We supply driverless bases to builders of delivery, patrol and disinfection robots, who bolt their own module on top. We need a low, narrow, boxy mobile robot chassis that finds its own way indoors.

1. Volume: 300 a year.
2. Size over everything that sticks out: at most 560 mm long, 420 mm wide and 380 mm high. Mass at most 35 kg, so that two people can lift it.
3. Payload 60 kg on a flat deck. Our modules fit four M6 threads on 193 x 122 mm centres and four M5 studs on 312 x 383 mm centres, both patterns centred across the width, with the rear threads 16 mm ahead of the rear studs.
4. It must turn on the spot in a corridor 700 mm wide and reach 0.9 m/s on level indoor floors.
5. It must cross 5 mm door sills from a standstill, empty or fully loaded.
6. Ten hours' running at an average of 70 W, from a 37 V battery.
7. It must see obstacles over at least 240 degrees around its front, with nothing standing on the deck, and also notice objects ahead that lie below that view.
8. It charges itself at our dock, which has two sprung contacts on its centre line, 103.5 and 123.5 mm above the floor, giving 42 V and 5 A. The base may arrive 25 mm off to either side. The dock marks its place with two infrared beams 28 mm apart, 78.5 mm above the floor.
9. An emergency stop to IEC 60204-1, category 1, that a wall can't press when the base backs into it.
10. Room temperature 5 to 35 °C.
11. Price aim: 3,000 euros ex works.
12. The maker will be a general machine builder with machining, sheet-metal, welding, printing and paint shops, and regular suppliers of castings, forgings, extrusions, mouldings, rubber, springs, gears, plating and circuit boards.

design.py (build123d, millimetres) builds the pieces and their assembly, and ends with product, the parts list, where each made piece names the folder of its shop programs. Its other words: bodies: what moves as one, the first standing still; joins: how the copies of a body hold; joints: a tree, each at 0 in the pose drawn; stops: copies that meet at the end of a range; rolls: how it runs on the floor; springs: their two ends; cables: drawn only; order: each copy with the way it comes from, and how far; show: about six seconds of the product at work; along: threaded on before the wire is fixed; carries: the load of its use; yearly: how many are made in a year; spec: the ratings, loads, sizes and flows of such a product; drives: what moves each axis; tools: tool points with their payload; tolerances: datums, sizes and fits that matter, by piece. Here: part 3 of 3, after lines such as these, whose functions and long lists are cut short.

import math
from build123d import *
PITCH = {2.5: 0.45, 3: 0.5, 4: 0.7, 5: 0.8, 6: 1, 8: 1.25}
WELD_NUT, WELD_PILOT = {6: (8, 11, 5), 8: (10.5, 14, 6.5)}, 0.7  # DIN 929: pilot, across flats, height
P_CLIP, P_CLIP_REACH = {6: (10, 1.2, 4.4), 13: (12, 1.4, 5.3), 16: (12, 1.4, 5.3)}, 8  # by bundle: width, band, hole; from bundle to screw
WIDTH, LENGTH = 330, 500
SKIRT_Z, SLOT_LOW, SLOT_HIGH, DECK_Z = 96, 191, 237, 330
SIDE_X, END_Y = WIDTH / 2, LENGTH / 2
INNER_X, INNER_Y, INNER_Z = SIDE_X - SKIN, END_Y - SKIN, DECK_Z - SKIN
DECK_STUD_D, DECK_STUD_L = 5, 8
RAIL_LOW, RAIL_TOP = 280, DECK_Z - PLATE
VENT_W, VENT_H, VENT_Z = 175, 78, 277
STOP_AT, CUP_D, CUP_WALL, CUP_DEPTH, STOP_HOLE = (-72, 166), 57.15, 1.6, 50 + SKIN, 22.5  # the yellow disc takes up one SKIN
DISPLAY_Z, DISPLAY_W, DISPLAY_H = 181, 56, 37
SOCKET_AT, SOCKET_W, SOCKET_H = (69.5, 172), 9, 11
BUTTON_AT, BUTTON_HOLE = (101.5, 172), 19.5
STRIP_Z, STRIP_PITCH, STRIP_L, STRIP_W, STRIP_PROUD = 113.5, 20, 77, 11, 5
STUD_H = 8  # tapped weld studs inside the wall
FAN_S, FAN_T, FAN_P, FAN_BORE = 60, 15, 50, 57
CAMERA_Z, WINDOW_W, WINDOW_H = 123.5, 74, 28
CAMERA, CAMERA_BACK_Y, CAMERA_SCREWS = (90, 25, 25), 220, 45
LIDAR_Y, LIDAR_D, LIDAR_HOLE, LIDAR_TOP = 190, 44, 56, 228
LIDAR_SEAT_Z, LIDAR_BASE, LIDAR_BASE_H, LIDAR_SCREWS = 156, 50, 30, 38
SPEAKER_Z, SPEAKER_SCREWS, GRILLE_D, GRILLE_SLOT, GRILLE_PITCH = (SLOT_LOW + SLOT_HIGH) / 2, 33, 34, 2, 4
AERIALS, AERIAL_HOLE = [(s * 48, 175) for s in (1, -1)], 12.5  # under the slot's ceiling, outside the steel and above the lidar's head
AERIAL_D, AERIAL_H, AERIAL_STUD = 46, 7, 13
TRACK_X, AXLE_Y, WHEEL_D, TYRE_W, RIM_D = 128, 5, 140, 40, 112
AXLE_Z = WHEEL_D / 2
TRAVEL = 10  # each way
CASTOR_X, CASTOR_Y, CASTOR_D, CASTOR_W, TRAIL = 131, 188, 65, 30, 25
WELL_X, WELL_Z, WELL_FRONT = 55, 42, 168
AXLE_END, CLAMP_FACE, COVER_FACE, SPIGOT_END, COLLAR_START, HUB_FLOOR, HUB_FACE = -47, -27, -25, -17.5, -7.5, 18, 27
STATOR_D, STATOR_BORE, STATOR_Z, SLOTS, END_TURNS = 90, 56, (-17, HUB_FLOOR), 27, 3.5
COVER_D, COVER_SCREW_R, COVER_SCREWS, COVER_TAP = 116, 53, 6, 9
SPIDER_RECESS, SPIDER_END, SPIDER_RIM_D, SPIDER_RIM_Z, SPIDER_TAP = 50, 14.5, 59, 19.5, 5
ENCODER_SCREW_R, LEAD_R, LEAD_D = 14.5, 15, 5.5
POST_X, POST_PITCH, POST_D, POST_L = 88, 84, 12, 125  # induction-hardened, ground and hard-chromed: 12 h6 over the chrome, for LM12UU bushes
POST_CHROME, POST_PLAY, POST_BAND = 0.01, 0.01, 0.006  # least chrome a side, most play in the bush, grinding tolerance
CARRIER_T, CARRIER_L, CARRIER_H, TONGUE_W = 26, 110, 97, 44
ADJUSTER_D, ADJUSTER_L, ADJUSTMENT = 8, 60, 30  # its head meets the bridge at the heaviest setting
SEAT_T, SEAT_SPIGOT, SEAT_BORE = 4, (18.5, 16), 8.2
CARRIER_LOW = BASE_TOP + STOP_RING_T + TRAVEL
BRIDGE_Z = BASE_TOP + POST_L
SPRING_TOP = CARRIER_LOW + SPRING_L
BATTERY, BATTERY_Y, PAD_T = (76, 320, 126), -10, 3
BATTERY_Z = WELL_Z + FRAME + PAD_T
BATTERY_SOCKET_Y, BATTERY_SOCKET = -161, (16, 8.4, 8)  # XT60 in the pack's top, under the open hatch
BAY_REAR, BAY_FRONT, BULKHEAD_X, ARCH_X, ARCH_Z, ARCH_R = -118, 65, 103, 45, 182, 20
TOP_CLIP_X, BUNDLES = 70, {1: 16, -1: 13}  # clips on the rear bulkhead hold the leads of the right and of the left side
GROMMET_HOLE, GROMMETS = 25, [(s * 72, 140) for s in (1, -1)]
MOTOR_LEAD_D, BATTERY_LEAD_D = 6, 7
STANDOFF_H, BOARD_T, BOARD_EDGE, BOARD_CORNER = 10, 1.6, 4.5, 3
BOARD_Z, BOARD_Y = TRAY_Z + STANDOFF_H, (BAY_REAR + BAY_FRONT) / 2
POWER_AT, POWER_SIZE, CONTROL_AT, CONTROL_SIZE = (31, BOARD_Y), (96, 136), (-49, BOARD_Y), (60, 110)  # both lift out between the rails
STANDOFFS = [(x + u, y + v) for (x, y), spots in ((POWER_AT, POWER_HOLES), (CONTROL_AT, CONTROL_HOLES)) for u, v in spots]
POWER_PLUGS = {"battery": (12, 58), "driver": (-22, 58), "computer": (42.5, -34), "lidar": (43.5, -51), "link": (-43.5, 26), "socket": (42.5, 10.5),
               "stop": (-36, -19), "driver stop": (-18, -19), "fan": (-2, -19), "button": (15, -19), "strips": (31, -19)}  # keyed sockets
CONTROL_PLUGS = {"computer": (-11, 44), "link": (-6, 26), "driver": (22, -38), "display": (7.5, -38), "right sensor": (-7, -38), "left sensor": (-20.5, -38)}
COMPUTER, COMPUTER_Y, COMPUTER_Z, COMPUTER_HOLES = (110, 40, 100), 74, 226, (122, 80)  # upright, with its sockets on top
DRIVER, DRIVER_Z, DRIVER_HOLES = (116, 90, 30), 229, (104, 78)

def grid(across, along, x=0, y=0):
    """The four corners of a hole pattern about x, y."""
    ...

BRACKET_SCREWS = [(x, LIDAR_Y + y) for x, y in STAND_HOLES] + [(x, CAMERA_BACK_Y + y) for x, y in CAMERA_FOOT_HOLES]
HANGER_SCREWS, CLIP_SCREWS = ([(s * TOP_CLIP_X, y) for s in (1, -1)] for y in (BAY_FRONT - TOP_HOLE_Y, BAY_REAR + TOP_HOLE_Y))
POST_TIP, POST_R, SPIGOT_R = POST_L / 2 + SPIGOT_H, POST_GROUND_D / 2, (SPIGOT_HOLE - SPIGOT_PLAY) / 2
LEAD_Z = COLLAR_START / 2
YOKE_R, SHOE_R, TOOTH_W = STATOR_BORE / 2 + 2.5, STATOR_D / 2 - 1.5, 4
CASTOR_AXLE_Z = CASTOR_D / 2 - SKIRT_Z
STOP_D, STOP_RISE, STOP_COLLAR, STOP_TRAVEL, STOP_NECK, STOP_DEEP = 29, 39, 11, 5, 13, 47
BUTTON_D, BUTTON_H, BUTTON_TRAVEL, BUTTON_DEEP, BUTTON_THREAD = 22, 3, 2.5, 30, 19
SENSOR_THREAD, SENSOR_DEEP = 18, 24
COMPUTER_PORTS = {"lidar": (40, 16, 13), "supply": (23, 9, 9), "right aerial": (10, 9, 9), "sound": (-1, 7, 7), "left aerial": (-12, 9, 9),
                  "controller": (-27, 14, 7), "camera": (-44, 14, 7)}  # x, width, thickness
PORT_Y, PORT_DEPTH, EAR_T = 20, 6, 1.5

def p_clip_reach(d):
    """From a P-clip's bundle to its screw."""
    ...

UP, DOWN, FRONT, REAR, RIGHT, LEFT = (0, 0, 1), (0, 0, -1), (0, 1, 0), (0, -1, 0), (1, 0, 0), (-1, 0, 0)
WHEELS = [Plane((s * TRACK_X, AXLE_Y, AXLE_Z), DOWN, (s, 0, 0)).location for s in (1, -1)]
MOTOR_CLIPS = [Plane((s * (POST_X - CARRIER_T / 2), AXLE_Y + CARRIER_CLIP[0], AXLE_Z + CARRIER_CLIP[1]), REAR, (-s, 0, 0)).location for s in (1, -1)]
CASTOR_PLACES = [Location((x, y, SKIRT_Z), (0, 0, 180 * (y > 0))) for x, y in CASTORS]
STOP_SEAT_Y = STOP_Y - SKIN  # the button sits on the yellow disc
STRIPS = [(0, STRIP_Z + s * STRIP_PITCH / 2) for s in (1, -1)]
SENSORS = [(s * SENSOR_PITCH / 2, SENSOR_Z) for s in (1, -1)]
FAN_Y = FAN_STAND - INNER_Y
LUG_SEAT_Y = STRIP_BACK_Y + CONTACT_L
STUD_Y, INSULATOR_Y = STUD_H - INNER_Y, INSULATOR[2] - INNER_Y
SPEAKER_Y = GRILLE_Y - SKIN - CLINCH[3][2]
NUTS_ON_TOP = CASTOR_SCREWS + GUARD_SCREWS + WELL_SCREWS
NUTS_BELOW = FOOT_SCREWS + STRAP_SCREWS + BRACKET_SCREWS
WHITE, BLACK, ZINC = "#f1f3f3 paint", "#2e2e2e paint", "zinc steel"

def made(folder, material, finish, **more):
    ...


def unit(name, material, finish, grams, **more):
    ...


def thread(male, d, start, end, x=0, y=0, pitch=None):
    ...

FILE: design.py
def copies(name, *numbers):
    """copies("Pin", 4) names Pin-1 to Pin-4, and copies("Pin", 3, 4) Pin-3 and Pin-4."""
    first, last = (1, *numbers)[-2:]
    return [f"{name}-{k}" for k in range(first, last + 1)]


def put(what, way, travel, **more):
    return {"put": [what] if isinstance(what, str) else what, "from": list(way), "travel": travel, **more}


def group(name, first, *steps):
    return {"group": name, "steps": [{"put": [first] if isinstance(first, str) else first}, *steps]}


def joined(many, to, how):
    return [[one, to, how] for one in many]


CASTOR = "swivel castor, top plate 108 x 64, 65 x 30 polyurethane, double ball race, 60 kg"
MOTOR = "frameless outer-rotor torque motor 90 x 35, 27 slots, class H, 30 poles N42SH, three Hall switches, 36 V, 7 N m at 7 A"
LIDAR = "2D lidar scanner with brushless motor, 25 m, 10 Hz, Ethernet, 12 V 3 W"
STOP = "emergency stop button 22 mm, 29 mm head, twist release, 2 NC"
BUTTON = "panel push button 19 mm, latching, 48 V 5 A"
FAN = "axial fan 60 x 60 x 15 with brushless motor, 12 V 1.6 W, 28 m3/h"
SENSOR = "infrared docking sensor M18, 5 V 0.1 W"
AERIAL = "puck aerial Wi-Fi and 4G, M12 stud"
STANDARD = {
    "CLINCH M3": ("Deck nut", "Vent nut", "Fan nut", "Speaker nut"),
    "CLINCH M4": ("Driver nut", "Computer nut"),
    "CLINCH M5": ("Base nut", "Bridge nut", "Bulkhead nut", "Cleat nut"),
    "STANDOFF M3x10": ("Standoff",),
    "ISO7380 M2.5x5": ("Encoder screw",),
    "ISO7380 M3x4": ("Speaker screw",),
    "ISO7380 M3x6": ("Board screw", "Lidar screw", "Camera screw", "Display screw", "Socket screw"),
    "ISO7380 M3x8": ("Insulator screw",),
    "ISO7380 M3x12": ("Strip screw",),
    "ISO7380 M3x16": ("Terminal screw",),
    "ISO7380 M3x20": ("Fan screw",),
    "ISO7380 M4x8": ("Driver screw", "Computer screw"),
    "ISO7380 M4x10": ("Motor clip screw",),
    "ISO7380 M5x8": ("Guard screw", "Well screw", "Strap screw", "Foot screw", "Bridge screw", "Tray screw", "Bracket screw", "Rail screw", "Shell screw", "Lead clip screw", "Computer bracket screw"),
    "ISO4762 M6x25": ("Clamp screw",),
    "ISO10642 M3x12": ("Cover screw",),
    "BEARING 6003": ("Inboard bearing inner ring", "Inboard bearing outer ring"),
    "BEARING 6902": ("Outboard bearing inner ring", "Outboard bearing outer ring"),
}
pieces = {
    "Hood": made("hood", "steel DC01", WHITE),
    "Rear wall": made("rear_wall", "steel DC01", WHITE),
    "Brow": made("brow", "steel DC01", WHITE),
    "Nose": made("nose", "steel DC01", WHITE),
    "Slot floor": made("slot_floor", "steel DC01", WHITE),
    "Slot wall": made("slot_wall", "steel DC01", WHITE),
    "Right deck rail": made("right_deck_rail", "steel DC01", WHITE),
    "Left deck rail": made("left_deck_rail", "steel DC01", WHITE),
    "Overhang rib": made("overhang_rib", "steel DC01", WHITE),
    "Shell cleat": made("shell_cleat", "steel DC01", WHITE),
    "Stop cup": made("stop_cup", "mild steel S235", WHITE),
    "Stop cup bottom": made("stop_cup_bottom", "steel DC01", WHITE),
    "Stop disc": made("stop_disc", "steel DC01", "#f5c400 paint"),
    "Fan bracket": made("fan_bracket", "steel DC01", WHITE),
    "Deck panel": made("deck_panel", "aluminium 5052-H32", WHITE),
    "Key plug": made("key_plug", "rubber EPDM", "white rubber"),
    "Vent panel": made("vent_panel", "steel DC01", WHITE),
    "Display window": made("display_window", "acrylic", "#262424 plastic"),
    "Camera window": made("camera_window", "acrylic", "#303234 plastic"),
    "Charging strip": made("charging_strip", "brass C360", "#c8873c brass"),
    "Strip insulator": made("strip_insulator", "phenolic laminate", "black plastic"),
    "Base plate": made("base_plate", "mild steel S235", BLACK),
    "Battery well": made("battery_well", "steel DC01", BLACK),
    "Wheel guard": made("wheel_guard", "steel DC01", BLACK),
    "Bulkhead": made("bulkhead", "steel DC01", ZINC),
    "Right bridge": made("right_bridge", "mild steel S235", ZINC),
    "Left bridge": made("left_bridge", "mild steel S235", ZINC),
    "Tray": made("tray", "aluminium 5052-H32", "aluminium"),
    "Computer bracket": made("computer_bracket", "aluminium 5052-H32", "aluminium"),
    "Battery strap": made("battery_strap", "steel DC01", ZINC),
    "Lidar stand": made("lidar_stand", "steel DC01", BLACK),
    "Camera bracket": made("camera_bracket", "steel DC01", BLACK),
    "Battery mat": made("battery_mat", "rubber EPDM", "black rubber"),
    "Strap pad": made("strap_pad", "foam", "dark grey foam"),
    "Power board": made("power_board", "FR4", "green"),
    "Controller board": made("controller_board", "FR4", "green"),
    "Carrier": made("carrier", "aluminium 6061-T6", "aluminium"),
    "Axle cap": made("axle_cap", "aluminium 6061-T6", "aluminium"),
    "Guide post": made("guide_post", "steel C45", "chrome"),
    "Spring": made("spring", "spring steel", "blackened steel"),
    "Stop ring": made("stop_ring", "rubber NR", "black rubber"),
    "Spring seat": made("spring_seat", "acetal (POM)", "black plastic"),
    "Bush spacer": made("bush_spacer", "aluminium 6061-T6", "aluminium"),
    "Axle": made("axle", "alloy steel 42CrMo4", "blackened steel"),
    "Stator spider": made("stator_spider", "aluminium 6061-T6", "aluminium"),
    "Hub": made("hub", "aluminium 6061-T6", "black anodised aluminium"),
    "Hub cover": made("hub_cover", "aluminium 6061-T6", "black anodised aluminium"),
    "Tyre": made("tyre", "rubber NR", "#2e2e2e rubber"),
    **{name: {"bought": size} for size, names in STANDARD.items() for name in names},
    "Vent screw": {"bought": "ISO7380 M3x6", "finish": "blackened steel"},
    "Castor screw": {"bought": "ISO4762 M5x10", "finish": "blackened steel"},
    "Deck screw": {"bought": "ISO10642 M3x8", "finish": WHITE},
    "Post screw": unit("flanged button head screw ISO 7380-2 M6 x 10, 10.9", "steel", "blackened steel", 4, threads=[thread(True, 6, 0, -10)]),
    "Deck stud": {"bought": "STUD M5x8", "finish": WHITE},
    "Module nut": unit("hexagon weld nut DIN 929 M6, steel", "mild steel S235", WHITE, 3, threads=[thread(False, 6, -WELD_PILOT, WELD_NUT[6][2] - WELD_PILOT)]),
    "Adjuster nut": unit("hexagon weld nut DIN 929 M8, steel", "mild steel S235", ZINC, 6, threads=[thread(False, 8, -WELD_PILOT, WELD_NUT[8][2] - WELD_PILOT)]),
    "Adjuster screw": unit("socket cap screw M8 x 60, threaded to the head, with a nylon locking strip", "steel", ZINC, 27, threads=[thread(True, 8, 0, -ADJUSTER_L)]),
    "Wall stud": unit("tapped weld stud M3 x 8, ISO 13918 IT, steel 4.8", "mild steel S235", WHITE, 1, threads=[thread(False, 3, STUD_H, 1.5)]),
    "Castor plate": unit(CASTOR, "steel", BLACK, 200),
    "Castor fork": unit(CASTOR, "steel", BLACK, 190),
    "Castor wheel": unit(CASTOR, "polyurethane", "#333333 rubber", 90),
    "Stator stack": unit(MOTOR, "laminated silicon steel", "steel", 565),
    "Stator winding": unit(MOTOR, "copper", "copper", 380),
    "Hall switch": unit(MOTOR, "epoxy", "black plastic", 0.1),
    "Magnet ring": unit(MOTOR, "steel ring with neodymium magnets", "nickel", 340),
    "Encoder board": unit("magnetic incremental encoder board, 1024 pulses, 5 V", "FR4", "green", 6),
    "Encoder ring": unit("multipole encoder ring magnet 47 x 39 x 4", "bonded ferrite", "black ferrite", 8),
    "Shaft seal": unit("rotary shaft seal 17 x 30 x 7, type A, nbr", "rubber", "black rubber", 7.4),

    "Lead bush": unit("silicone cable bush 5.7 x 4.8 x 6", "silicone", "white rubber", 0.05),
    "Cable seal": unit("silicone cable bush 7.2 x 6 x 10", "silicone", "white rubber", 0.15),
    "Bearing spacer": unit("bearing spacer ring 15 x 19 x 3.4, steel, lengths in steps of 0.1", "steel", "bright steel", 2.8),
    "Key": unit("parallel key DIN6885 A 5 x 5 x 12, steel C45", "steel C45", "bright steel", 2.1),
    "Guide bush": unit("linear ball bush 12 x 21 x 30, standard, 410 N", "bearing steel", "ground steel", 32),
    "Circlip": unit("bore circlip DIN 472 21 x 1, groove 22 x 1.1", "spring steel", "blackened spring steel", 0.95, flexible=True),
    "Battery": unit("lithium-ion battery pack 37 V 24 Ah with protection board, thermistor, 30 A fuse and XT60 socket", "cells in a plastic case", "#27508f plastic", 6000),
    "Motor driver": unit("two-channel servo driver, 24 to 48 V, 15 A a channel, CAN, soft start, 12 V logic supply, two quick-stop inputs", "aluminium", "black anodised aluminium", 380),
    "Computer": unit("fanless navigation computer with Wi-Fi and 4G, 12 V 15 W", "aluminium", "dark grey paint", 550),
    "Lidar base": unit(LIDAR, "aluminium", "black plastic", 120, threads=[thread(False, 3, 0, 6, *spot) for spot in grid(LIDAR_SCREWS, LIDAR_SCREWS)]),
    "Lidar head": unit(LIDAR, "PC", "#141414 plastic", 45),
    "Depth camera": unit("infrared depth camera, USB 3, 5 V 2.5 W", "aluminium", "dark grey paint", 75, threads=[thread(False, 3, 0, 6, s * CAMERA_SCREWS / 2) for s in (1, -1)]),
    "Aerial": unit(AERIAL, "ABS", "white plastic", 25, threads=[thread(True, 12, 0, AERIAL_STUD, pitch=1)]),
    "Aerial nut": unit(AERIAL, "brass", "nickel", 4, threads=[thread(False, 12, 0, 4, pitch=1)]),
    "Display": unit("TFT display module 2.6 inch, serial, 5 V 0.6 W", "FR4 and glass", "dark green", 35),
    "Loudspeaker": unit("square-flange loudspeaker 40 x 40, rear mounting, 8 ohm 3 W", "steel and ferrite", "dark grey paint", 44),
    "Fan frame": unit(FAN, "PBT-GF30", "black plastic", 24),
    "Fan rotor": unit(FAN, "PBT-GF30", "dark grey plastic", 17),
    "Stop button body": unit(STOP, "PA6", "black plastic", 14, threads=[thread(True, 22, -STOP_NECK, -0.5, pitch=1.5)]),
    "Stop button stem": unit(STOP, "PA6", "black plastic", 5),
    "Stop button head": unit(STOP, "PA6", "#c23a3e plastic", 5),
    "Stop button contacts": unit(STOP, "PA6", "grey plastic", 28),
    "Stop button nut": unit(STOP, "PA6", "grey plastic", 4, threads=[thread(False, 22, 0, 6, pitch=1.5)]),
    "Power button body": unit(BUTTON, "PC", "white plastic", 12, threads=[thread(True, BUTTON_THREAD, -16, 0, pitch=1)]),
    "Power button cap": unit(BUTTON, "PC", "white plastic", 1),
    "Power button nut": unit(BUTTON, "brass", "nickel", 4, threads=[thread(False, BUTTON_THREAD, 0, 4, pitch=1)]),
    "Dock sensor": unit(SENSOR, "ABS", "white plastic", 10, threads=[thread(True, SENSOR_THREAD, 6 - SENSOR_DEEP, 0, pitch=1)]),
    "Dock sensor nut": unit(SENSOR, "ABS", "white plastic", 1, threads=[thread(False, SENSOR_THREAD, 0, 4, pitch=1)]),
    "Charge socket": unit("DC barrel socket 5.5 x 2.5 with ears, 48 V 6 A", "PA6", "light grey plastic", 4),
    "Ring terminal": unit("crimp ring lug M3 for 2.5 mm2 wire, 27 A", "copper, tinned", "tin", 0.7),
    "Contact sleeve": unit("brass round spacer M3 x 10, plain, outside 6", "brass", "brass", 1.7),
    "Terminal washer": unit("spring lock washer M3, DIN 127 B, 3.1 x 6.2 x 0.8", "zinc steel", ZINC, 0.114),
    "Motor grommet": unit("slit rubber grommet for a 25 mm hole, grips a 6 mm cable", "rubber", "black rubber", 4),
    "Motor cable clip": unit("nylon P-clip 6 mm, 10 wide, M4, black", "pa6", "black plastic", 0.65, flexible=True),
    "Right lead clip": unit("nylon P-clip 16 mm, 12 wide, M5, black", "pa6", "black plastic", 1.64),
    "Left lead clip": unit("nylon P-clip 13 mm, 12 wide, M5, black", "pa6", "black plastic", 1.43),
}

SIDES = (("right", 1, RIGHT, LEFT), ("left", 2, LEFT, RIGHT))  # name, copy, outboard, inboard
CORNERS = ("right front", "right rear", "left front", "left rear")


def share(name, k, each=1):
    """The copies that belong to side k."""
    return copies(name, (k - 1) * each + 1, k * each)


bodies = {"chassis": [], "lidar head": ["Lidar head-1"], "fan rotor": ["Fan rotor-1"], "stop head": ["Stop button stem-1", "Stop button head-1"], "power cap": ["Power button cap-1"]}
joints = [
    {"name": "lidar", "type": "hinge", "on": "chassis", "moves": "lidar head", "at": [0, LIDAR_Y, SLOT_LOW], "axis": UP},
    {"name": "fan", "type": "hinge", "on": "chassis", "moves": "fan rotor", "at": [0, FAN_Y + FAN_T / 2, VENT_Z], "axis": FRONT},
    {"name": "stop button", "type": "slide", "on": "chassis", "moves": "stop head", "at": [STOP_AT[0], STOP_SEAT_Y - STOP_COLLAR, STOP_AT[1]], "axis": FRONT, "range": [0, STOP_TRAVEL],
     "holds_by": ["Stop button stem-1", "Stop button body-1"]},
    {"name": "power button", "type": "slide", "on": "chassis", "moves": "power cap", "at": [BUTTON_AT[0], -END_Y, BUTTON_AT[1]], "axis": FRONT, "range": [0, BUTTON_TRAVEL],
     "holds_by": ["Power button cap-1", "Power button body-1"]},
]
drives = [
    {"joint": "lidar", "by": ["Lidar base-1", "Lidar head-1"], "rated": 0.01, "peak": 0.02, "speed": 3600},
    {"joint": "fan", "by": ["Fan frame-1", "Fan rotor-1"], "rated": 0.002, "peak": 0.004, "speed": 25200},
]
stops, springs = [], []
FRONT_NUTS, REAR_NUTS = ([f"Bulkhead nut-{k}" for k in numbers] for numbers in ((1, 3, 5, 6), (2, 4, 7, 8)))
# The screws of wheels, suspension and castors go in with medium thread locker, which no join names
joins = [
    # nuts, studs and standoffs that are "pressed" are clinched: the sheet flows into their undercut
    *joined(copies("Base nut", len(NUTS_ON_TOP + NUTS_BELOW)), "Base plate-1", "press"),
    *joined([f"Bridge nut-{k}" for k in (1, 2, 5, 6, 9, 10)], "Right bridge-1", "press"),
    *joined([f"Bridge nut-{k}" for k in (3, 4, 7, 8, 11, 12)], "Left bridge-1", "press"),
    *[[f"Adjuster nut-{k}", f"{side.title()} bridge-1", "weld"] for side, k, *_ in SIDES],
    *joined(FRONT_NUTS, "Bulkhead-1", "press"),
    *joined(REAR_NUTS + copies("Driver nut", 4), "Bulkhead-2", "press"),
    *joined(copies("Standoff", len(STANDOFFS)), "Tray-1", "press"),
    *joined(copies("Computer nut", 4), "Computer bracket-1", "press"),
    *[[one, f"{side.title()} deck rail-1", how] for side, k, *_ in SIDES for name, how in (("Deck nut", "press"), ("Module nut", "weld")) for one in share(name, k, 2)],
    *joined(copies("Deck stud", 4), "Hood-1", "press"),
    *joined(copies("Vent nut", 4), "Rear wall-1", "press"),
    *joined(copies("Fan nut", 4), "Fan bracket-1", "press"),
    *joined(copies("Speaker nut", 4), "Slot wall-1", "press"),
    *[[f"Cleat nut-{k}", f"Shell cleat-{k}", "press"] for k in range(1, 9)],
    *joined(["Rear wall-1", "Brow-1", "Nose-1", "Slot floor-1", *copies("Overhang rib", 2), *copies("Shell cleat", 4)], "Hood-1", "weld"),
    *joined(["Right deck rail-1", "Left deck rail-1", "Stop cup-1", "Fan bracket-1", *copies("Shell cleat", 7, 8), *copies("Wall stud", 8)], "Rear wall-1", "weld"),
    *joined(["Slot floor-1", *copies("Shell cleat", 5, 6)], "Nose-1", "weld"),
    *joined(["Slot wall-1", *copies("Overhang rib", 2)], "Brow-1", "weld"),
    ["Slot wall-1", "Slot floor-1", "weld"],
    ["Overhang rib-1", "Right deck rail-1", "weld"],
    ["Overhang rib-2", "Left deck rail-1", "weld"],
    ["Stop cup bottom-1", "Stop cup-1", "weld"],
    *[[f"Stop ring-{k + upper}", f"Guide post-{k}", "press"] for upper in (0, 4) for k in range(1, 5)],
    *joined(copies("Key plug", 2), "Deck panel-1", "press"),
    ["Display window-1", "Rear wall-1", "glue"],
    ["Camera window-1", "Nose-1", "glue"],
    ["Battery mat-1", "Battery well-1", "glue"],
    *[[f"Strap pad-{k}", f"Battery strap-{k}", "glue"] for k in (1, 2)],
]
RATED_TORQUE, PEAK_TORQUE = 7, 14  # N m
TURNED_IN = 360 * ADJUSTMENT / PITCH[ADJUSTER_D]
TURNED_OUT = 360 * (SPRING_TOP + SEAT_T - (BRIDGE_Z - WELD_NUT[ADJUSTER_D][2] + WELD_PILOT)) / PITCH[ADJUSTER_D]
drive_units = []
for side, k, out, inward in SIDES:
    one = lambda *names: [f"{name}-{k}" for name in names]
    x = out[0]
    bushes, circlips, (axle_bush, spider_bush) = share("Guide bush", k, 4), share("Circlip", k, 4), share("Lead bush", k, 2)
    bodies[f"{side} carrier"] = [*one("Carrier", "Axle cap", "Axle", "Key", "Cable seal", "Stator spider", "Stator stack", "Stator winding", "Encoder board", "Bearing spacer"),
                                 *one("Inboard bearing inner ring", "Outboard bearing inner ring", "Motor cable clip", "Motor clip screw"), axle_bush, spider_bush,
                                 *bushes, *circlips, *share("Bush spacer", k, 2), *share("Clamp screw", k, 4), *share("Encoder screw", k, 3), *share("Hall switch", k, 3)]
    bodies[f"{side} wheel"] = [*one("Hub", "Magnet ring", "Tyre", "Hub cover", "Encoder ring", "Shaft seal", "Inboard bearing outer ring", "Outboard bearing outer ring"), *share("Cover screw", k, COVER_SCREWS)]
    bodies[f"{side} adjuster"] = one("Adjuster screw", "Spring seat")
    joints += [
        {"name": f"{side} suspension", "type": "slide", "on": "chassis", "moves": f"{side} carrier", "at": [x * POST_X, AXLE_Y, CARRIER_LOW + CARRIER_H / 2], "axis": UP, "range": [-TRAVEL, TRAVEL]},
        {"name": f"{side} drive", "type": "hinge", "on": f"{side} carrier", "moves": f"{side} wheel", "at": [x * TRACK_X, AXLE_Y, AXLE_Z], "axis": LEFT},
        {"name": f"{side} preload", "type": "screw", "on": "chassis", "moves": f"{side} adjuster", "at": [x * POST_X, AXLE_Y, BRIDGE_Z], "axis": DOWN, "pitch": PITCH[ADJUSTER_D],
         "range": [TURNED_OUT, TURNED_IN], "holds_by": one("Adjuster screw", "Adjuster nut")},
    ]
    drives.append({"joint": f"{side} drive", "by": one("Stator stack", "Magnet ring"), "rated": RATED_TORQUE, "peak": PEAK_TORQUE, "speed": 816, "brake": False})
    stops += [{"joint": f"{side} suspension", "at": -TRAVEL, "between": [f"Carrier-{k}", f"Stop ring-{2 * k}"]},
              {"joint": f"{side} suspension", "at": TRAVEL, "between": [f"Carrier-{k}", f"Stop ring-{2 * k + 4}"]},
              {"joint": f"{side} preload", "at": TURNED_OUT, "between": one("Spring seat", "Adjuster nut")},
              {"joint": f"{side} preload", "at": TURNED_IN, "between": [f"Adjuster screw-{k}", f"{side.title()} bridge-1"]}]
    springs.append({"copy": f"Spring-{k}", "from": [f"{side} carrier", [x * POST_X, AXLE_Y, CARRIER_LOW]], "to": [f"{side} adjuster", [x * POST_X, AXLE_Y, SPRING_TOP]]})
    joins += [*joined([axle_bush, *one("Cable seal", "Stator spider")], f"Axle-{k}", "press"), [spider_bush, f"Stator spider-{k}", "press"], [*one("Outboard bearing outer ring", "Hub"), "press"],
              [*one("Stator stack", "Stator spider"), "glue"], [*one("Magnet ring", "Hub"), "glue"], [*one("Tyre", "Hub"), "overmould"],
              [*one("Encoder ring", "Hub cover"), "glue"], *joined(one("Shaft seal", "Inboard bearing outer ring"), f"Hub cover-{k}", "press")]
    drive_units += [
        group(f"{side} axle", f"Axle-{k}", put([f"Key-{k}", axle_bush], DOWN, 10)),
        group(f"{side} rotor", f"Hub-{k}", put(f"Tyre-{k}", out, 50), put(one("Outboard bearing inner ring", "Outboard bearing outer ring"), inward, 50), put(f"Magnet ring-{k}", inward, 45)),
        group(f"{side} cover", f"Hub cover-{k}", put(one("Inboard bearing inner ring", "Inboard bearing outer ring"), out, 15), put(f"Encoder ring-{k}", out, 10), put(f"Shaft seal-{k}", inward, 12)),
        group(f"{side} slider", f"Carrier-{k}", put(circlips[::2], DOWN, 60), put(bushes[::2], UP, 100), put(share("Bush spacer", k, 2), UP, 70), put(bushes[1::2], UP, 40), put(circlips[1::2], UP, 10)),
        group(f"{side} drive unit", f"Stator spider-{k}",
              put(spider_bush, inward, 25), put(one("Stator stack", "Stator winding") + share("Hall switch", k, 3), inward, 40),
              put(f"Encoder board-{k}", inward, 25), put(share("Encoder screw", k, 3), inward, 25),
              put(f"@{side} axle", inward, 50), put(f"Cable seal-{k}", inward, 15), put(f"Bearing spacer-{k}", out, 15),
              put(f"@{side} cover", inward, 55),  # first, so that three rods through its screw holes guide the rotor against the magnets' pull
              put(f"@{side} rotor", out, 55), put(share("Cover screw", k, COVER_SCREWS), inward, 45),
              put(f"@{side} slider", UP, 80), put(f"Axle cap-{k}", DOWN, 70), put(share("Clamp screw", k, 4), DOWN, 80),
              put(f"Motor cable clip-{k}", inward, 15), put(f"Motor clip screw-{k}", inward, 25)),
        put(f"@{side} drive unit", UP, 235),
    ]
for k, (corner, place) in enumerate(zip(CORNERS, CASTOR_PLACES), 1):
    bodies[f"{corner} fork"], bodies[f"{corner} castor wheel"] = [f"Castor fork-{k}"], [f"Castor wheel-{k}"]
    joints += [{"name": f"{corner} swivel", "type": "hinge", "on": "chassis", "moves": f"{corner} fork", "at": tuple(place.position), "axis": UP},
               {"name": f"{corner} castor", "type": "hinge", "on": f"{corner} fork", "moves": f"{corner} castor wheel", "at": tuple((place * Pos(0, TRAIL, CASTOR_AXLE_Z)).position), "axis": LEFT}]

shell = [
    group("fan mount", "Fan bracket-1", put(copies("Fan nut", 4), REAR, 20)),
    *[group(f"cleat {k}", f"Shell cleat-{k}", put(f"Cleat nut-{k}", UP, 30)) for k in range(1, 9)],
    *[group(f"{side} rail", f"{side.title()} deck rail-1", put(share("Deck nut", k, 2) + share("Module nut", k, 2), DOWN, 10)) for side, k, *_ in SIDES],
    group("grille", "Slot wall-1", put(copies("Speaker nut", 4), REAR, 10)),
    group("rear", "Rear wall-1", put(copies("Vent nut", 4) + copies("Wall stud", 8), FRONT, 12), put("Stop cup-1", FRONT, 15), put("Stop cup bottom-1", FRONT, 10), put("@fan mount", FRONT, 60)),
    group("shell", "Hood-1",
          put(copies("Deck stud", 4), DOWN, 240),
          put("@rear", REAR, 70), put(["@right rail", "@left rail"], FRONT, 510),
          put(copies("Overhang rib", 2), FRONT, 190), put("Brow-1", FRONT, 240), put("@grille", FRONT, 240), put("Slot floor-1", FRONT, 240), put("Nose-1", FRONT, 40),
          put([f"@cleat {k}" for k in range(1, 9)], DOWN, 70),
          {"put": copies("Aerial", 2), "path": [[0, 0, -AERIAL_STUD - 2], [0, 110, 0]]}, {"put": copies("Aerial nut", 2), "path": [[0, 0, 25], [0, -110, 0], [0, 0, 80]]},
          put("Camera window-1", REAR, 30), put("Loudspeaker-1", REAR, 40), put(copies("Speaker screw", 4), REAR, 40),
          put("Display window-1", FRONT, 30), put("Display-1", FRONT, 30), put(copies("Display screw", 4), FRONT, 30),
          put("Charge socket-1", FRONT, 30), put(copies("Socket screw", 2), FRONT, 30),
          put("Strip insulator-1", FRONT, 30), put(copies("Insulator screw", 2), FRONT, 30),
          put(copies("Charging strip", 2), REAR, 15), put(copies("Strip screw", 4), FRONT, 30),
          *[put(copies(name, 2), FRONT, 30) for name in ("Contact sleeve", "Ring terminal", "Terminal washer", "Terminal screw")],
          put(copies("Dock sensor", 2), REAR, 30), put(copies("Dock sensor nut", 2), FRONT, 30),
          put(["Power button body-1", "Power button cap-1"], REAR, 45), put("Power button nut-1", FRONT, 45),
          put("Stop disc-1", REAR, 70), put(["Stop button body-1", "Stop button stem-1", "Stop button head-1"], REAR, 70), put("Stop button nut-1", FRONT, 30), put("Stop button contacts-1", FRONT, 30),
          put(["Fan frame-1", "Fan rotor-1"], FRONT, 30), put(copies("Fan screw", 4), FRONT, 30)),
]
order = [
    {"put": ["Base plate-1"]},
    put(copies("Base nut", len(NUTS_ON_TOP)), UP, 10),
    put(copies("Base nut", len(NUTS_ON_TOP) + 1, len(NUTS_ON_TOP + NUTS_BELOW)), DOWN, 10),
    *[put([f"Castor plate-{k}", f"Castor fork-{k}", f"Castor wheel-{k}"], DOWN, 100) for k in range(1, 5)],
    put(copies("Castor screw", 16), DOWN, 110),
    *[group(f"strap {k}", f"Battery strap-{k}", put(f"Strap pad-{k}", DOWN, 80)) for k in (1, 2)],
    put(["@strap 1", "@strap 2"], UP, 90), put(copies("Strap screw", 4), UP, 90),
    put(copies("Guide post", 4), UP, 90), put(copies("Post screw", 4), DOWN, 110),
    put(copies("Stop ring", 4), UP, 135),
    *drive_units,
    put(copies("Stop ring", 5, 8), UP, 15), put(copies("Spring", 2), UP, 120), put(copies("Spring seat", 2), UP, 45),
    *[group(f"{side} bridge", f"{side.title()} bridge-1", put(f"Adjuster nut-{k}", DOWN, 10),
            put(share("Bridge nut", k, 2), REAR, 20), put(share("Bridge nut", k + 2, 2), FRONT, 20), put(share("Bridge nut", k + 4, 2), DOWN, 10)) for side, k, *_ in SIDES],
    put(["@right bridge", "@left bridge"], UP, 30), put(copies("Post screw", 5, 8), UP, 45),  # the springs are still free: the carriers hang on their stops
    put(copies("Adjuster screw", 2), UP, 70),
    group("fitted tray", "Tray-1", put(copies("Standoff", len(STANDOFFS)), DOWN, 15)),
    put("@fitted tray", UP, 45), put(copies("Tray screw", 4), UP, 35),
    group("front bulkhead", "Bulkhead-1", put(FRONT_NUTS, DOWN, 10)),
    group("rear bulkhead", "Bulkhead-2", put(REAR_NUTS, DOWN, 10), put(copies("Driver nut", 4), FRONT, 30)),
    put(["@front bulkhead", "@rear bulkhead"], UP, 190),
    put(copies("Foot screw", 8), UP, 190), put(copies("Bridge screw", 4), FRONT, 30), put(copies("Bridge screw", 5, 8), REAR, 30),
    put(copies("Motor grommet", 2), REAR, 20),
    put("Motor driver-1", REAR, 40), put(copies("Driver screw", 4), REAR, 45),
    put(copies("Wheel guard", 2), DOWN, 100), put(copies("Guard screw", 8), DOWN, 110),
    group("lidar unit", "Lidar stand-1", put(["Lidar base-1", "Lidar head-1"], UP, 10), put(copies("Lidar screw", 4), DOWN, 65)),
    group("camera unit", "Camera bracket-1", put("Depth camera-1", FRONT, 30), put(copies("Camera screw", 2), REAR, 15)),
    put("@camera unit", UP, 60), put("@lidar unit", UP, 90), put(copies("Bracket screw", len(BRACKET_SCREWS)), UP, 140),
    *shell,
    put("@shell", UP, 250), put(copies("Shell screw", 8), DOWN, 110), put(copies("Rail screw", 4), UP, 65),
    # boards and computer go in, and every lead is plugged, from above through the open hatch
    put(["Power board-1", "Controller board-1"], UP, 105), put(copies("Board screw", len(STANDOFFS)), UP, 110),
    group("computer unit", "Computer bracket-1", put(copies("Computer nut", 4), REAR, 40), put("Computer-1", FRONT, 15), put(copies("Computer screw", 4), FRONT, 50)),
    put("@computer unit", UP, 170), put(copies("Computer bracket screw", 2), UP, 70),
    put(["Right lead clip-1", "Left lead clip-1"], UP, 60), put(copies("Lead clip screw", 2), UP, 70),
    group("battery in its well", "Battery well-1", put("Battery mat-1", UP, 60), put("Battery-1", UP, 60)),  # it goes in from below with no lead on it
    put("@battery in its well", DOWN, 180), put(copies("Well screw", 8), DOWN, 100),
    put("Deck panel-1", UP, 20), put(copies("Deck screw", 4), UP, 20), put(copies("Key plug", 2), UP, 20),
    put("Vent panel-1", REAR, 20), put(copies("Vent screw", 4), REAR, 20),
]

BEND = 3.3  # radius of a cable's bends, in diameters


def lead(d, colour, *corners, rides=None, count=0):
    """A cable by the corners of its way; the first count of them ride on a moving body."""
    way = [Vector(corner) for corner in corners]
    runs = [(b - a).normalized() for a, b in zip(way, way[1:])]
    marks = [(0, way[0], runs[0])]
    for k, (before, after) in enumerate(zip(runs, runs[1:]), 1):
        reach = BEND * d * math.tan(math.radians(before.get_angle(after)) / 2)
        marks += [(k, way[k] - before * reach, before), (k, way[k] + after * reach, after)]
    marks.append((len(runs), way[-1], runs[-1]))
    return {"d": d, "finish": f"{colour} plastic", "through": [[rides if k < count else "chassis", tuple(at), tuple(run)] for k, at, run in marks]}


def rise(board, spot, z, aside=0):
    """From a socket on a board straight up to z."""
    x, y = board[0] + spot[0] + aside, board[1] + spot[1]
    return (x, y, BOARD_Z + BOARD_T), (x, y, z)


def power(name, z, aside=0):
    return rise(POWER_AT, POWER_PLUGS[name], z, aside)


def control(name, z):
    return rise(CONTROL_AT, CONTROL_PLUGS[name], z)


def port(name, z):
    """From a socket of the computer straight up to z."""
    x, y = COMPUTER_PORTS[name][0], COMPUTER_Y + PORT_Y
    return (x, y, COMPUTER_Z + COMPUTER[2] / 2 - PORT_DEPTH), (x, y, z)


def rearward(side, aside, above, y):
    """Through that side's clip on the rear bulkhead, beside its middle, and on to y."""
    d = BUNDLES[side]
    x, z = side * (TOP_CLIP_X - p_clip_reach(d)) + aside, RAIL_LOW + P_CLIP[d][1] + d / 2 + above
    return (x, CLIP_SCREWS[0][1] + 19, z), (x, y, z)


BLOCK_X, BLOCK_Y, BLOCK_LOW, BLOCK_TOP = DRIVER[0] / 2 - 7, BAY_REAR - 16, DRIVER_Z - 28, DRIVER_Z + 28  # the driver's terminal blocks
LOOP_Z, ARCH_TOP = 195, 318  # the motor cables' loops beside the battery; the bends over the tall USB and network plugs
LIDAR_PORT_X, LIDAR_PORT_Z, LUG_Y = LIDAR_BASE / 2 - 6, LIDAR_SEAT_Z + 14, LUG_SEAT_Y + 2.4
STOP_TERMINAL_Y = STOP_SEAT_Y + STOP_DEEP - 8

# Rails
#   37 V battery (42 V full), 30 A fuse in the pack, 2 x 2.5 mm2 ETFE lead with an XT60 plug at each end
#   37 V drives, 18 A peak: 20 A fuse, two relays in series (each breaks 20 A at 200 V DC), 2 x 2 mm2 ETFE lead to the driver
#   37 V charging: 10 A fuse; 5 A from the strips through a relay and diodes, or 2 A from the socket through a diode; neither is ever fed back
#   37 V logic, 0.9 A: 3 A fuse, then the power button
#   12 V 3 A converter: computer 1.3 A, lidar 0.25 A, fan 0.13 A, relay coils 0.13 A, the driver's logic and encoders 0.15 A
#   5 V 1 A converter: controller board, display and dock sensors, 0.3 A; the controller makes its own 3.3 V
# Drivers and inputs
#   each hub motor, 7 A rated and 14 A peak: one 15 A channel of the driver; three phases, Hall switches and encoder share a cable through the axle
#   stop button (IEC 60204-1 category 1): each of its two contacts feeds one quick-stop input of the driver and the coil of one drive relay.
#     The driver brakes to rest; 0.8 s later the coils' capacitors are empty and both relays cut it off, whatever the controller does.
#     The controller reads both contacts and the voltage behind each relay, and closes the relays again only on a new start command
#   no holding brakes: the base is for level indoor floors and is pushed by hand when stopped; it must not be left on a ramp
#   controller board: driver (CAN), display (serial), dock sensors (inputs), three relays and five voltages (link), computer (USB);
#     it does not drive while the socket is live
#   computer: lidar (Ethernet), depth camera (USB), loudspeaker (its amplifier), aerials (coaxial)
cables = [
    lead(BATTERY_LEAD_D, "red", *power("battery", 304), *rearward(1, -4.3, -1, BATTERY_SOCKET_Y), (0, BATTERY_SOCKET_Y, 225), (0, BATTERY_SOCKET_Y, BATTERY_Z + BATTERY[2] - BATTERY_SOCKET[2])),
    lead(6, "red", *power("driver", 299), *rearward(1, 2.1, -4.4, BLOCK_Y), (BLOCK_X + 2, BLOCK_Y, BLOCK_TOP)),
    *[lead(3, colour, *power("strips", 296, shift), *rearward(1, aside, above, y), (x, -222, 150), (x - 4, LUG_Y, z), (16, LUG_Y, z))
      for colour, shift, aside, above, y, x, (_, z) in (("red", 2.5, 0.5, 5.9, -190, 36, STRIPS[0]), ("black", -2.5, -3, 5, -196, 44, STRIPS[1]))],
    lead(4, "black", *power("socket", 290), *rearward(1, 5.7, -0.6, -180), (SOCKET_AT[0], -205, SOCKET_AT[1]), (SOCKET_AT[0], 21 - END_Y, SOCKET_AT[1])),
    lead(4, "black", *power("button", 280), *rearward(1, 4.3, 3.9, -170), (BUTTON_AT[0], -185, BUTTON_AT[1]), (BUTTON_AT[0], BUTTON_DEEP + 7 - END_Y, BUTTON_AT[1])),
    lead(4, "yellow", *power("stop", 292), *rearward(-1, -4.3, 0.8, STOP_TERMINAL_Y), (STOP_AT[0], STOP_TERMINAL_Y, 212), (STOP_AT[0], STOP_TERMINAL_Y, STOP_AT[1] + 19)),
    lead(4, "yellow", *power("driver stop", 280), *rearward(-1, 2.3, -3.7, BLOCK_Y + 7), (-BLOCK_X, BLOCK_Y + 7, BLOCK_TOP)),
    lead(2.5, "black", *power("fan", 288), *(way := rearward(-1, 0.2, 0.5, FAN_Y + FAN_T / 2)), (-FAN_S / 2, *way[1][1:])),
    lead(4, "grey", *control("driver", 276), *rearward(-1, -2, -3.8, BLOCK_Y - 3), (-BLOCK_X, BLOCK_Y - 3, BLOCK_TOP)),
    lead(3.5, "grey", *control("display", 290), *rearward(-1, 4.5, 0.3, -185), (-16, -205, DISPLAY_Z + 28), (-16, -205, DISPLAY_Z), (-16, STUD_Y + BOARD_T + 7, DISPLAY_Z)),
    *[lead(3, "grey", *control(name, 294), *rearward(-1, aside, above, y), (x - 40, -211, 222), (x - 10, -211, 150), (x, -211, 110), (x, -211, z), (x, SENSOR_DEEP - END_Y, z))
      for name, aside, above, y, (x, z) in (("right sensor", 2.8, 3.9, -193, SENSORS[0]), ("left sensor", -1, 4.7, -203, SENSORS[1]))],
    lead(5.5, "grey", *power("link", 285), *control("link", 285)[::-1]),
    lead(4, "black", *power("computer", 304), *port("supply", ARCH_TOP)[::-1]),
    lead(3.5, "black", *power("lidar", 298), (63, 84, 298), (63, 84, LIDAR_PORT_Z), (63, LIDAR_Y + 4, LIDAR_PORT_Z), (LIDAR_PORT_X, LIDAR_Y + 4, LIDAR_PORT_Z)),
    lead(4, "grey", *port("controller", ARCH_TOP), *control("computer", ARCH_TOP)[::-1]),
    lead(5, "blue", *port("lidar", ARCH_TOP), (74, COMPUTER_Y + PORT_Y, ARCH_TOP), (74, COMPUTER_Y + PORT_Y, LIDAR_PORT_Z), (69, LIDAR_Y - 3, LIDAR_PORT_Z), (LIDAR_PORT_X, LIDAR_Y - 3, LIDAR_PORT_Z)),
    lead(4, "grey", *port("camera", ARCH_TOP), (-71, COMPUTER_Y + PORT_Y, ARCH_TOP), (-71, COMPUTER_Y + PORT_Y, CAMERA_Z),
         (-71, CAMERA_BACK_Y + CAMERA[2] / 2, CAMERA_Z), (-CAMERA[0] / 2, CAMERA_BACK_Y + CAMERA[2] / 2, CAMERA_Z)),
    lead(2.5, "black", *port("sound", 304), (0, 120, 304), (0, 120, SPEAKER_Z), (0, SPEAKER_Y - 18, SPEAKER_Z)),
    *[lead(3, "black", *port(f"{side} aerial", 304), (*AERIALS[k - 1], 304), (*AERIALS[k - 1], SLOT_HIGH + AERIAL_STUD)) for side, k, *_ in SIDES],
]
for (side, k, (s, _, _), _), wheel, clip in zip(SIDES, WHEELS, MOTOR_CLIPS):
    inside = lambda *spots: [tuple((wheel * Pos(spot)).position) for spot in spots]
    x, z = GROMMETS[k - 1]
    held_x, held_y, held_z = (clip * Pos(-p_clip_reach(MOTOR_LEAD_D), 0, MOTOR_LEAD_D / 2 + P_CLIP[MOTOR_LEAD_D][1])).position
    cables.append(lead(MOTOR_LEAD_D, "orange", *inside((0, 0, SPIGOT_END)), (s * WELL_X, AXLE_Y, AXLE_Z), (held_x, held_y, held_z - 18), (held_x, held_y, LOOP_Z),  # fast on the carrier
                       (s * 60, -66, z + 8), (x, -96, z), (x, -143, z), (s * BLOCK_X, BLOCK_Y, 186), (s * BLOCK_X, BLOCK_Y, BLOCK_LOW), rides=f"{side} carrier", count=4))
    bed, over = SPIDER_END - 0.7, SPIDER_RIM_Z + 0.5
    to_winding = lambda y: [(LEAD_R + 8, y, bed), (STATOR_BORE / 2 - 1.5, y, over), (YOKE_R + 1, y, over)]  # out of the channel and over the stator's yoke
    ways = [(1.5, colour, (0, y, SPIGOT_END), (0, y, LEAD_Z), (LEAD_R, y, LEAD_Z), (LEAD_R, y, bed), *to_winding(y)) for colour, y in (("yellow", -1.55), ("green", 0), ("blue", 1.55))]
    ways += [  # the fine cores of the Hall switches, which are tied into the winding, and those of the encoder, each as one
        (1, "grey", (1.6, 0, SPIGOT_END), (1.6, 0, LEAD_Z - 1.5), (LEAD_R + 1.5, 0, LEAD_Z - 1.5), (LEAD_R + 1.5, 0, bed - 1.3), *to_winding(2.6)),
        (1, "white", (-1.6, 0, SPIGOT_END), (-1.6, 0, -BOARD_T - 0.6), (LEAD_R - 1, 0, -BOARD_T - 0.6), (LEAD_R - 1, -8, -BOARD_T - 0.6))]
    cables += [lead(d, colour, *inside(*way), rides=f"{side} carrier", count=len(way)) for d, colour, *way in ways]

PAYLOAD_KG = 60
product = {
    "name": "Autonomous mobile robot base, 330 x 500",
    "yearly": 300,
    "pieces": pieces,
    "bodies": bodies,
    "joins": joins,
    "joints": joints,
    "stops": stops,
    "springs": springs,
    "drives": drives,
    "tools": [{"on": "Deck panel-1", "at": [0, 0, DECK_Z], "payload_kg": PAYLOAD_KG}],
    "rolls": {"along": FRONT, "wheels": [[f"{side} drive", f"Tyre-{k}"] for side, k, *_ in SIDES] + [[f"{corner} castor", f"Castor wheel-{k}"] for k, corner in enumerate(CORNERS, 1)]},
    "carries": [{"on": ["Deck panel-1"], "newtons": 10 * PAYLOAD_KG}],
    "tolerances": {"Guide post": {"datums": [[0, (SPIGOT_R + POST_R) / 2, POST_L / 2], [POST_R, 0, 0]],
                                  "features": [{"at": [POST_R, 0, 0], "size": [0, POST_BAND], "ra": 0.4}]}},  # as ground, before plating
    "cables": cables,
    "order": order,
    "show": [
        {"move": {"power button": BUTTON_TRAVEL}, "seconds": 0.3},
        {"move": {"roll": 120, "right rear swivel": 180, "left rear swivel": -180, "power button": 0, "lidar": 720, "fan": 1440}, "seconds": 1},
        {"move": {"roll": 560, "lidar": 1620, "fan": 3240}, "seconds": 1.2, "steady": True},
        {"move": {"roll": 630, "right suspension": TRAVEL, "left suspension": TRAVEL, "lidar": 1980, "fan": 3960}, "seconds": 0.5},
        {"move": {"roll": 700, "right suspension": 0, "left suspension": 0, "lidar": 2340, "fan": 4680}, "seconds": 0.5},
        {"move": {"roll": 580, "right rear swivel": 360, "left rear swivel": -360, "right front swivel": 180, "left front swivel": -180, "lidar": 3060, "fan": 6120}, "seconds": 1},
        {"move": {"roll": 0, "lidar": 3960, "fan": 7920}, "seconds": 1.3},
        {"move": {"stop button": STOP_TRAVEL}, "seconds": 0.3},
    ],
    "spec": {"size": [LENGTH + STRIP_PROUD, WIDTH, INNER_Z + DECK_STUD_L], "grams": 32000,
             "volts": 37, "watts": 70, "run_hours": 10, "loads": [{"joint": f"{side} drive", "newton_metres": PEAK_TORQUE} for side, *_ in SIDES]},
}
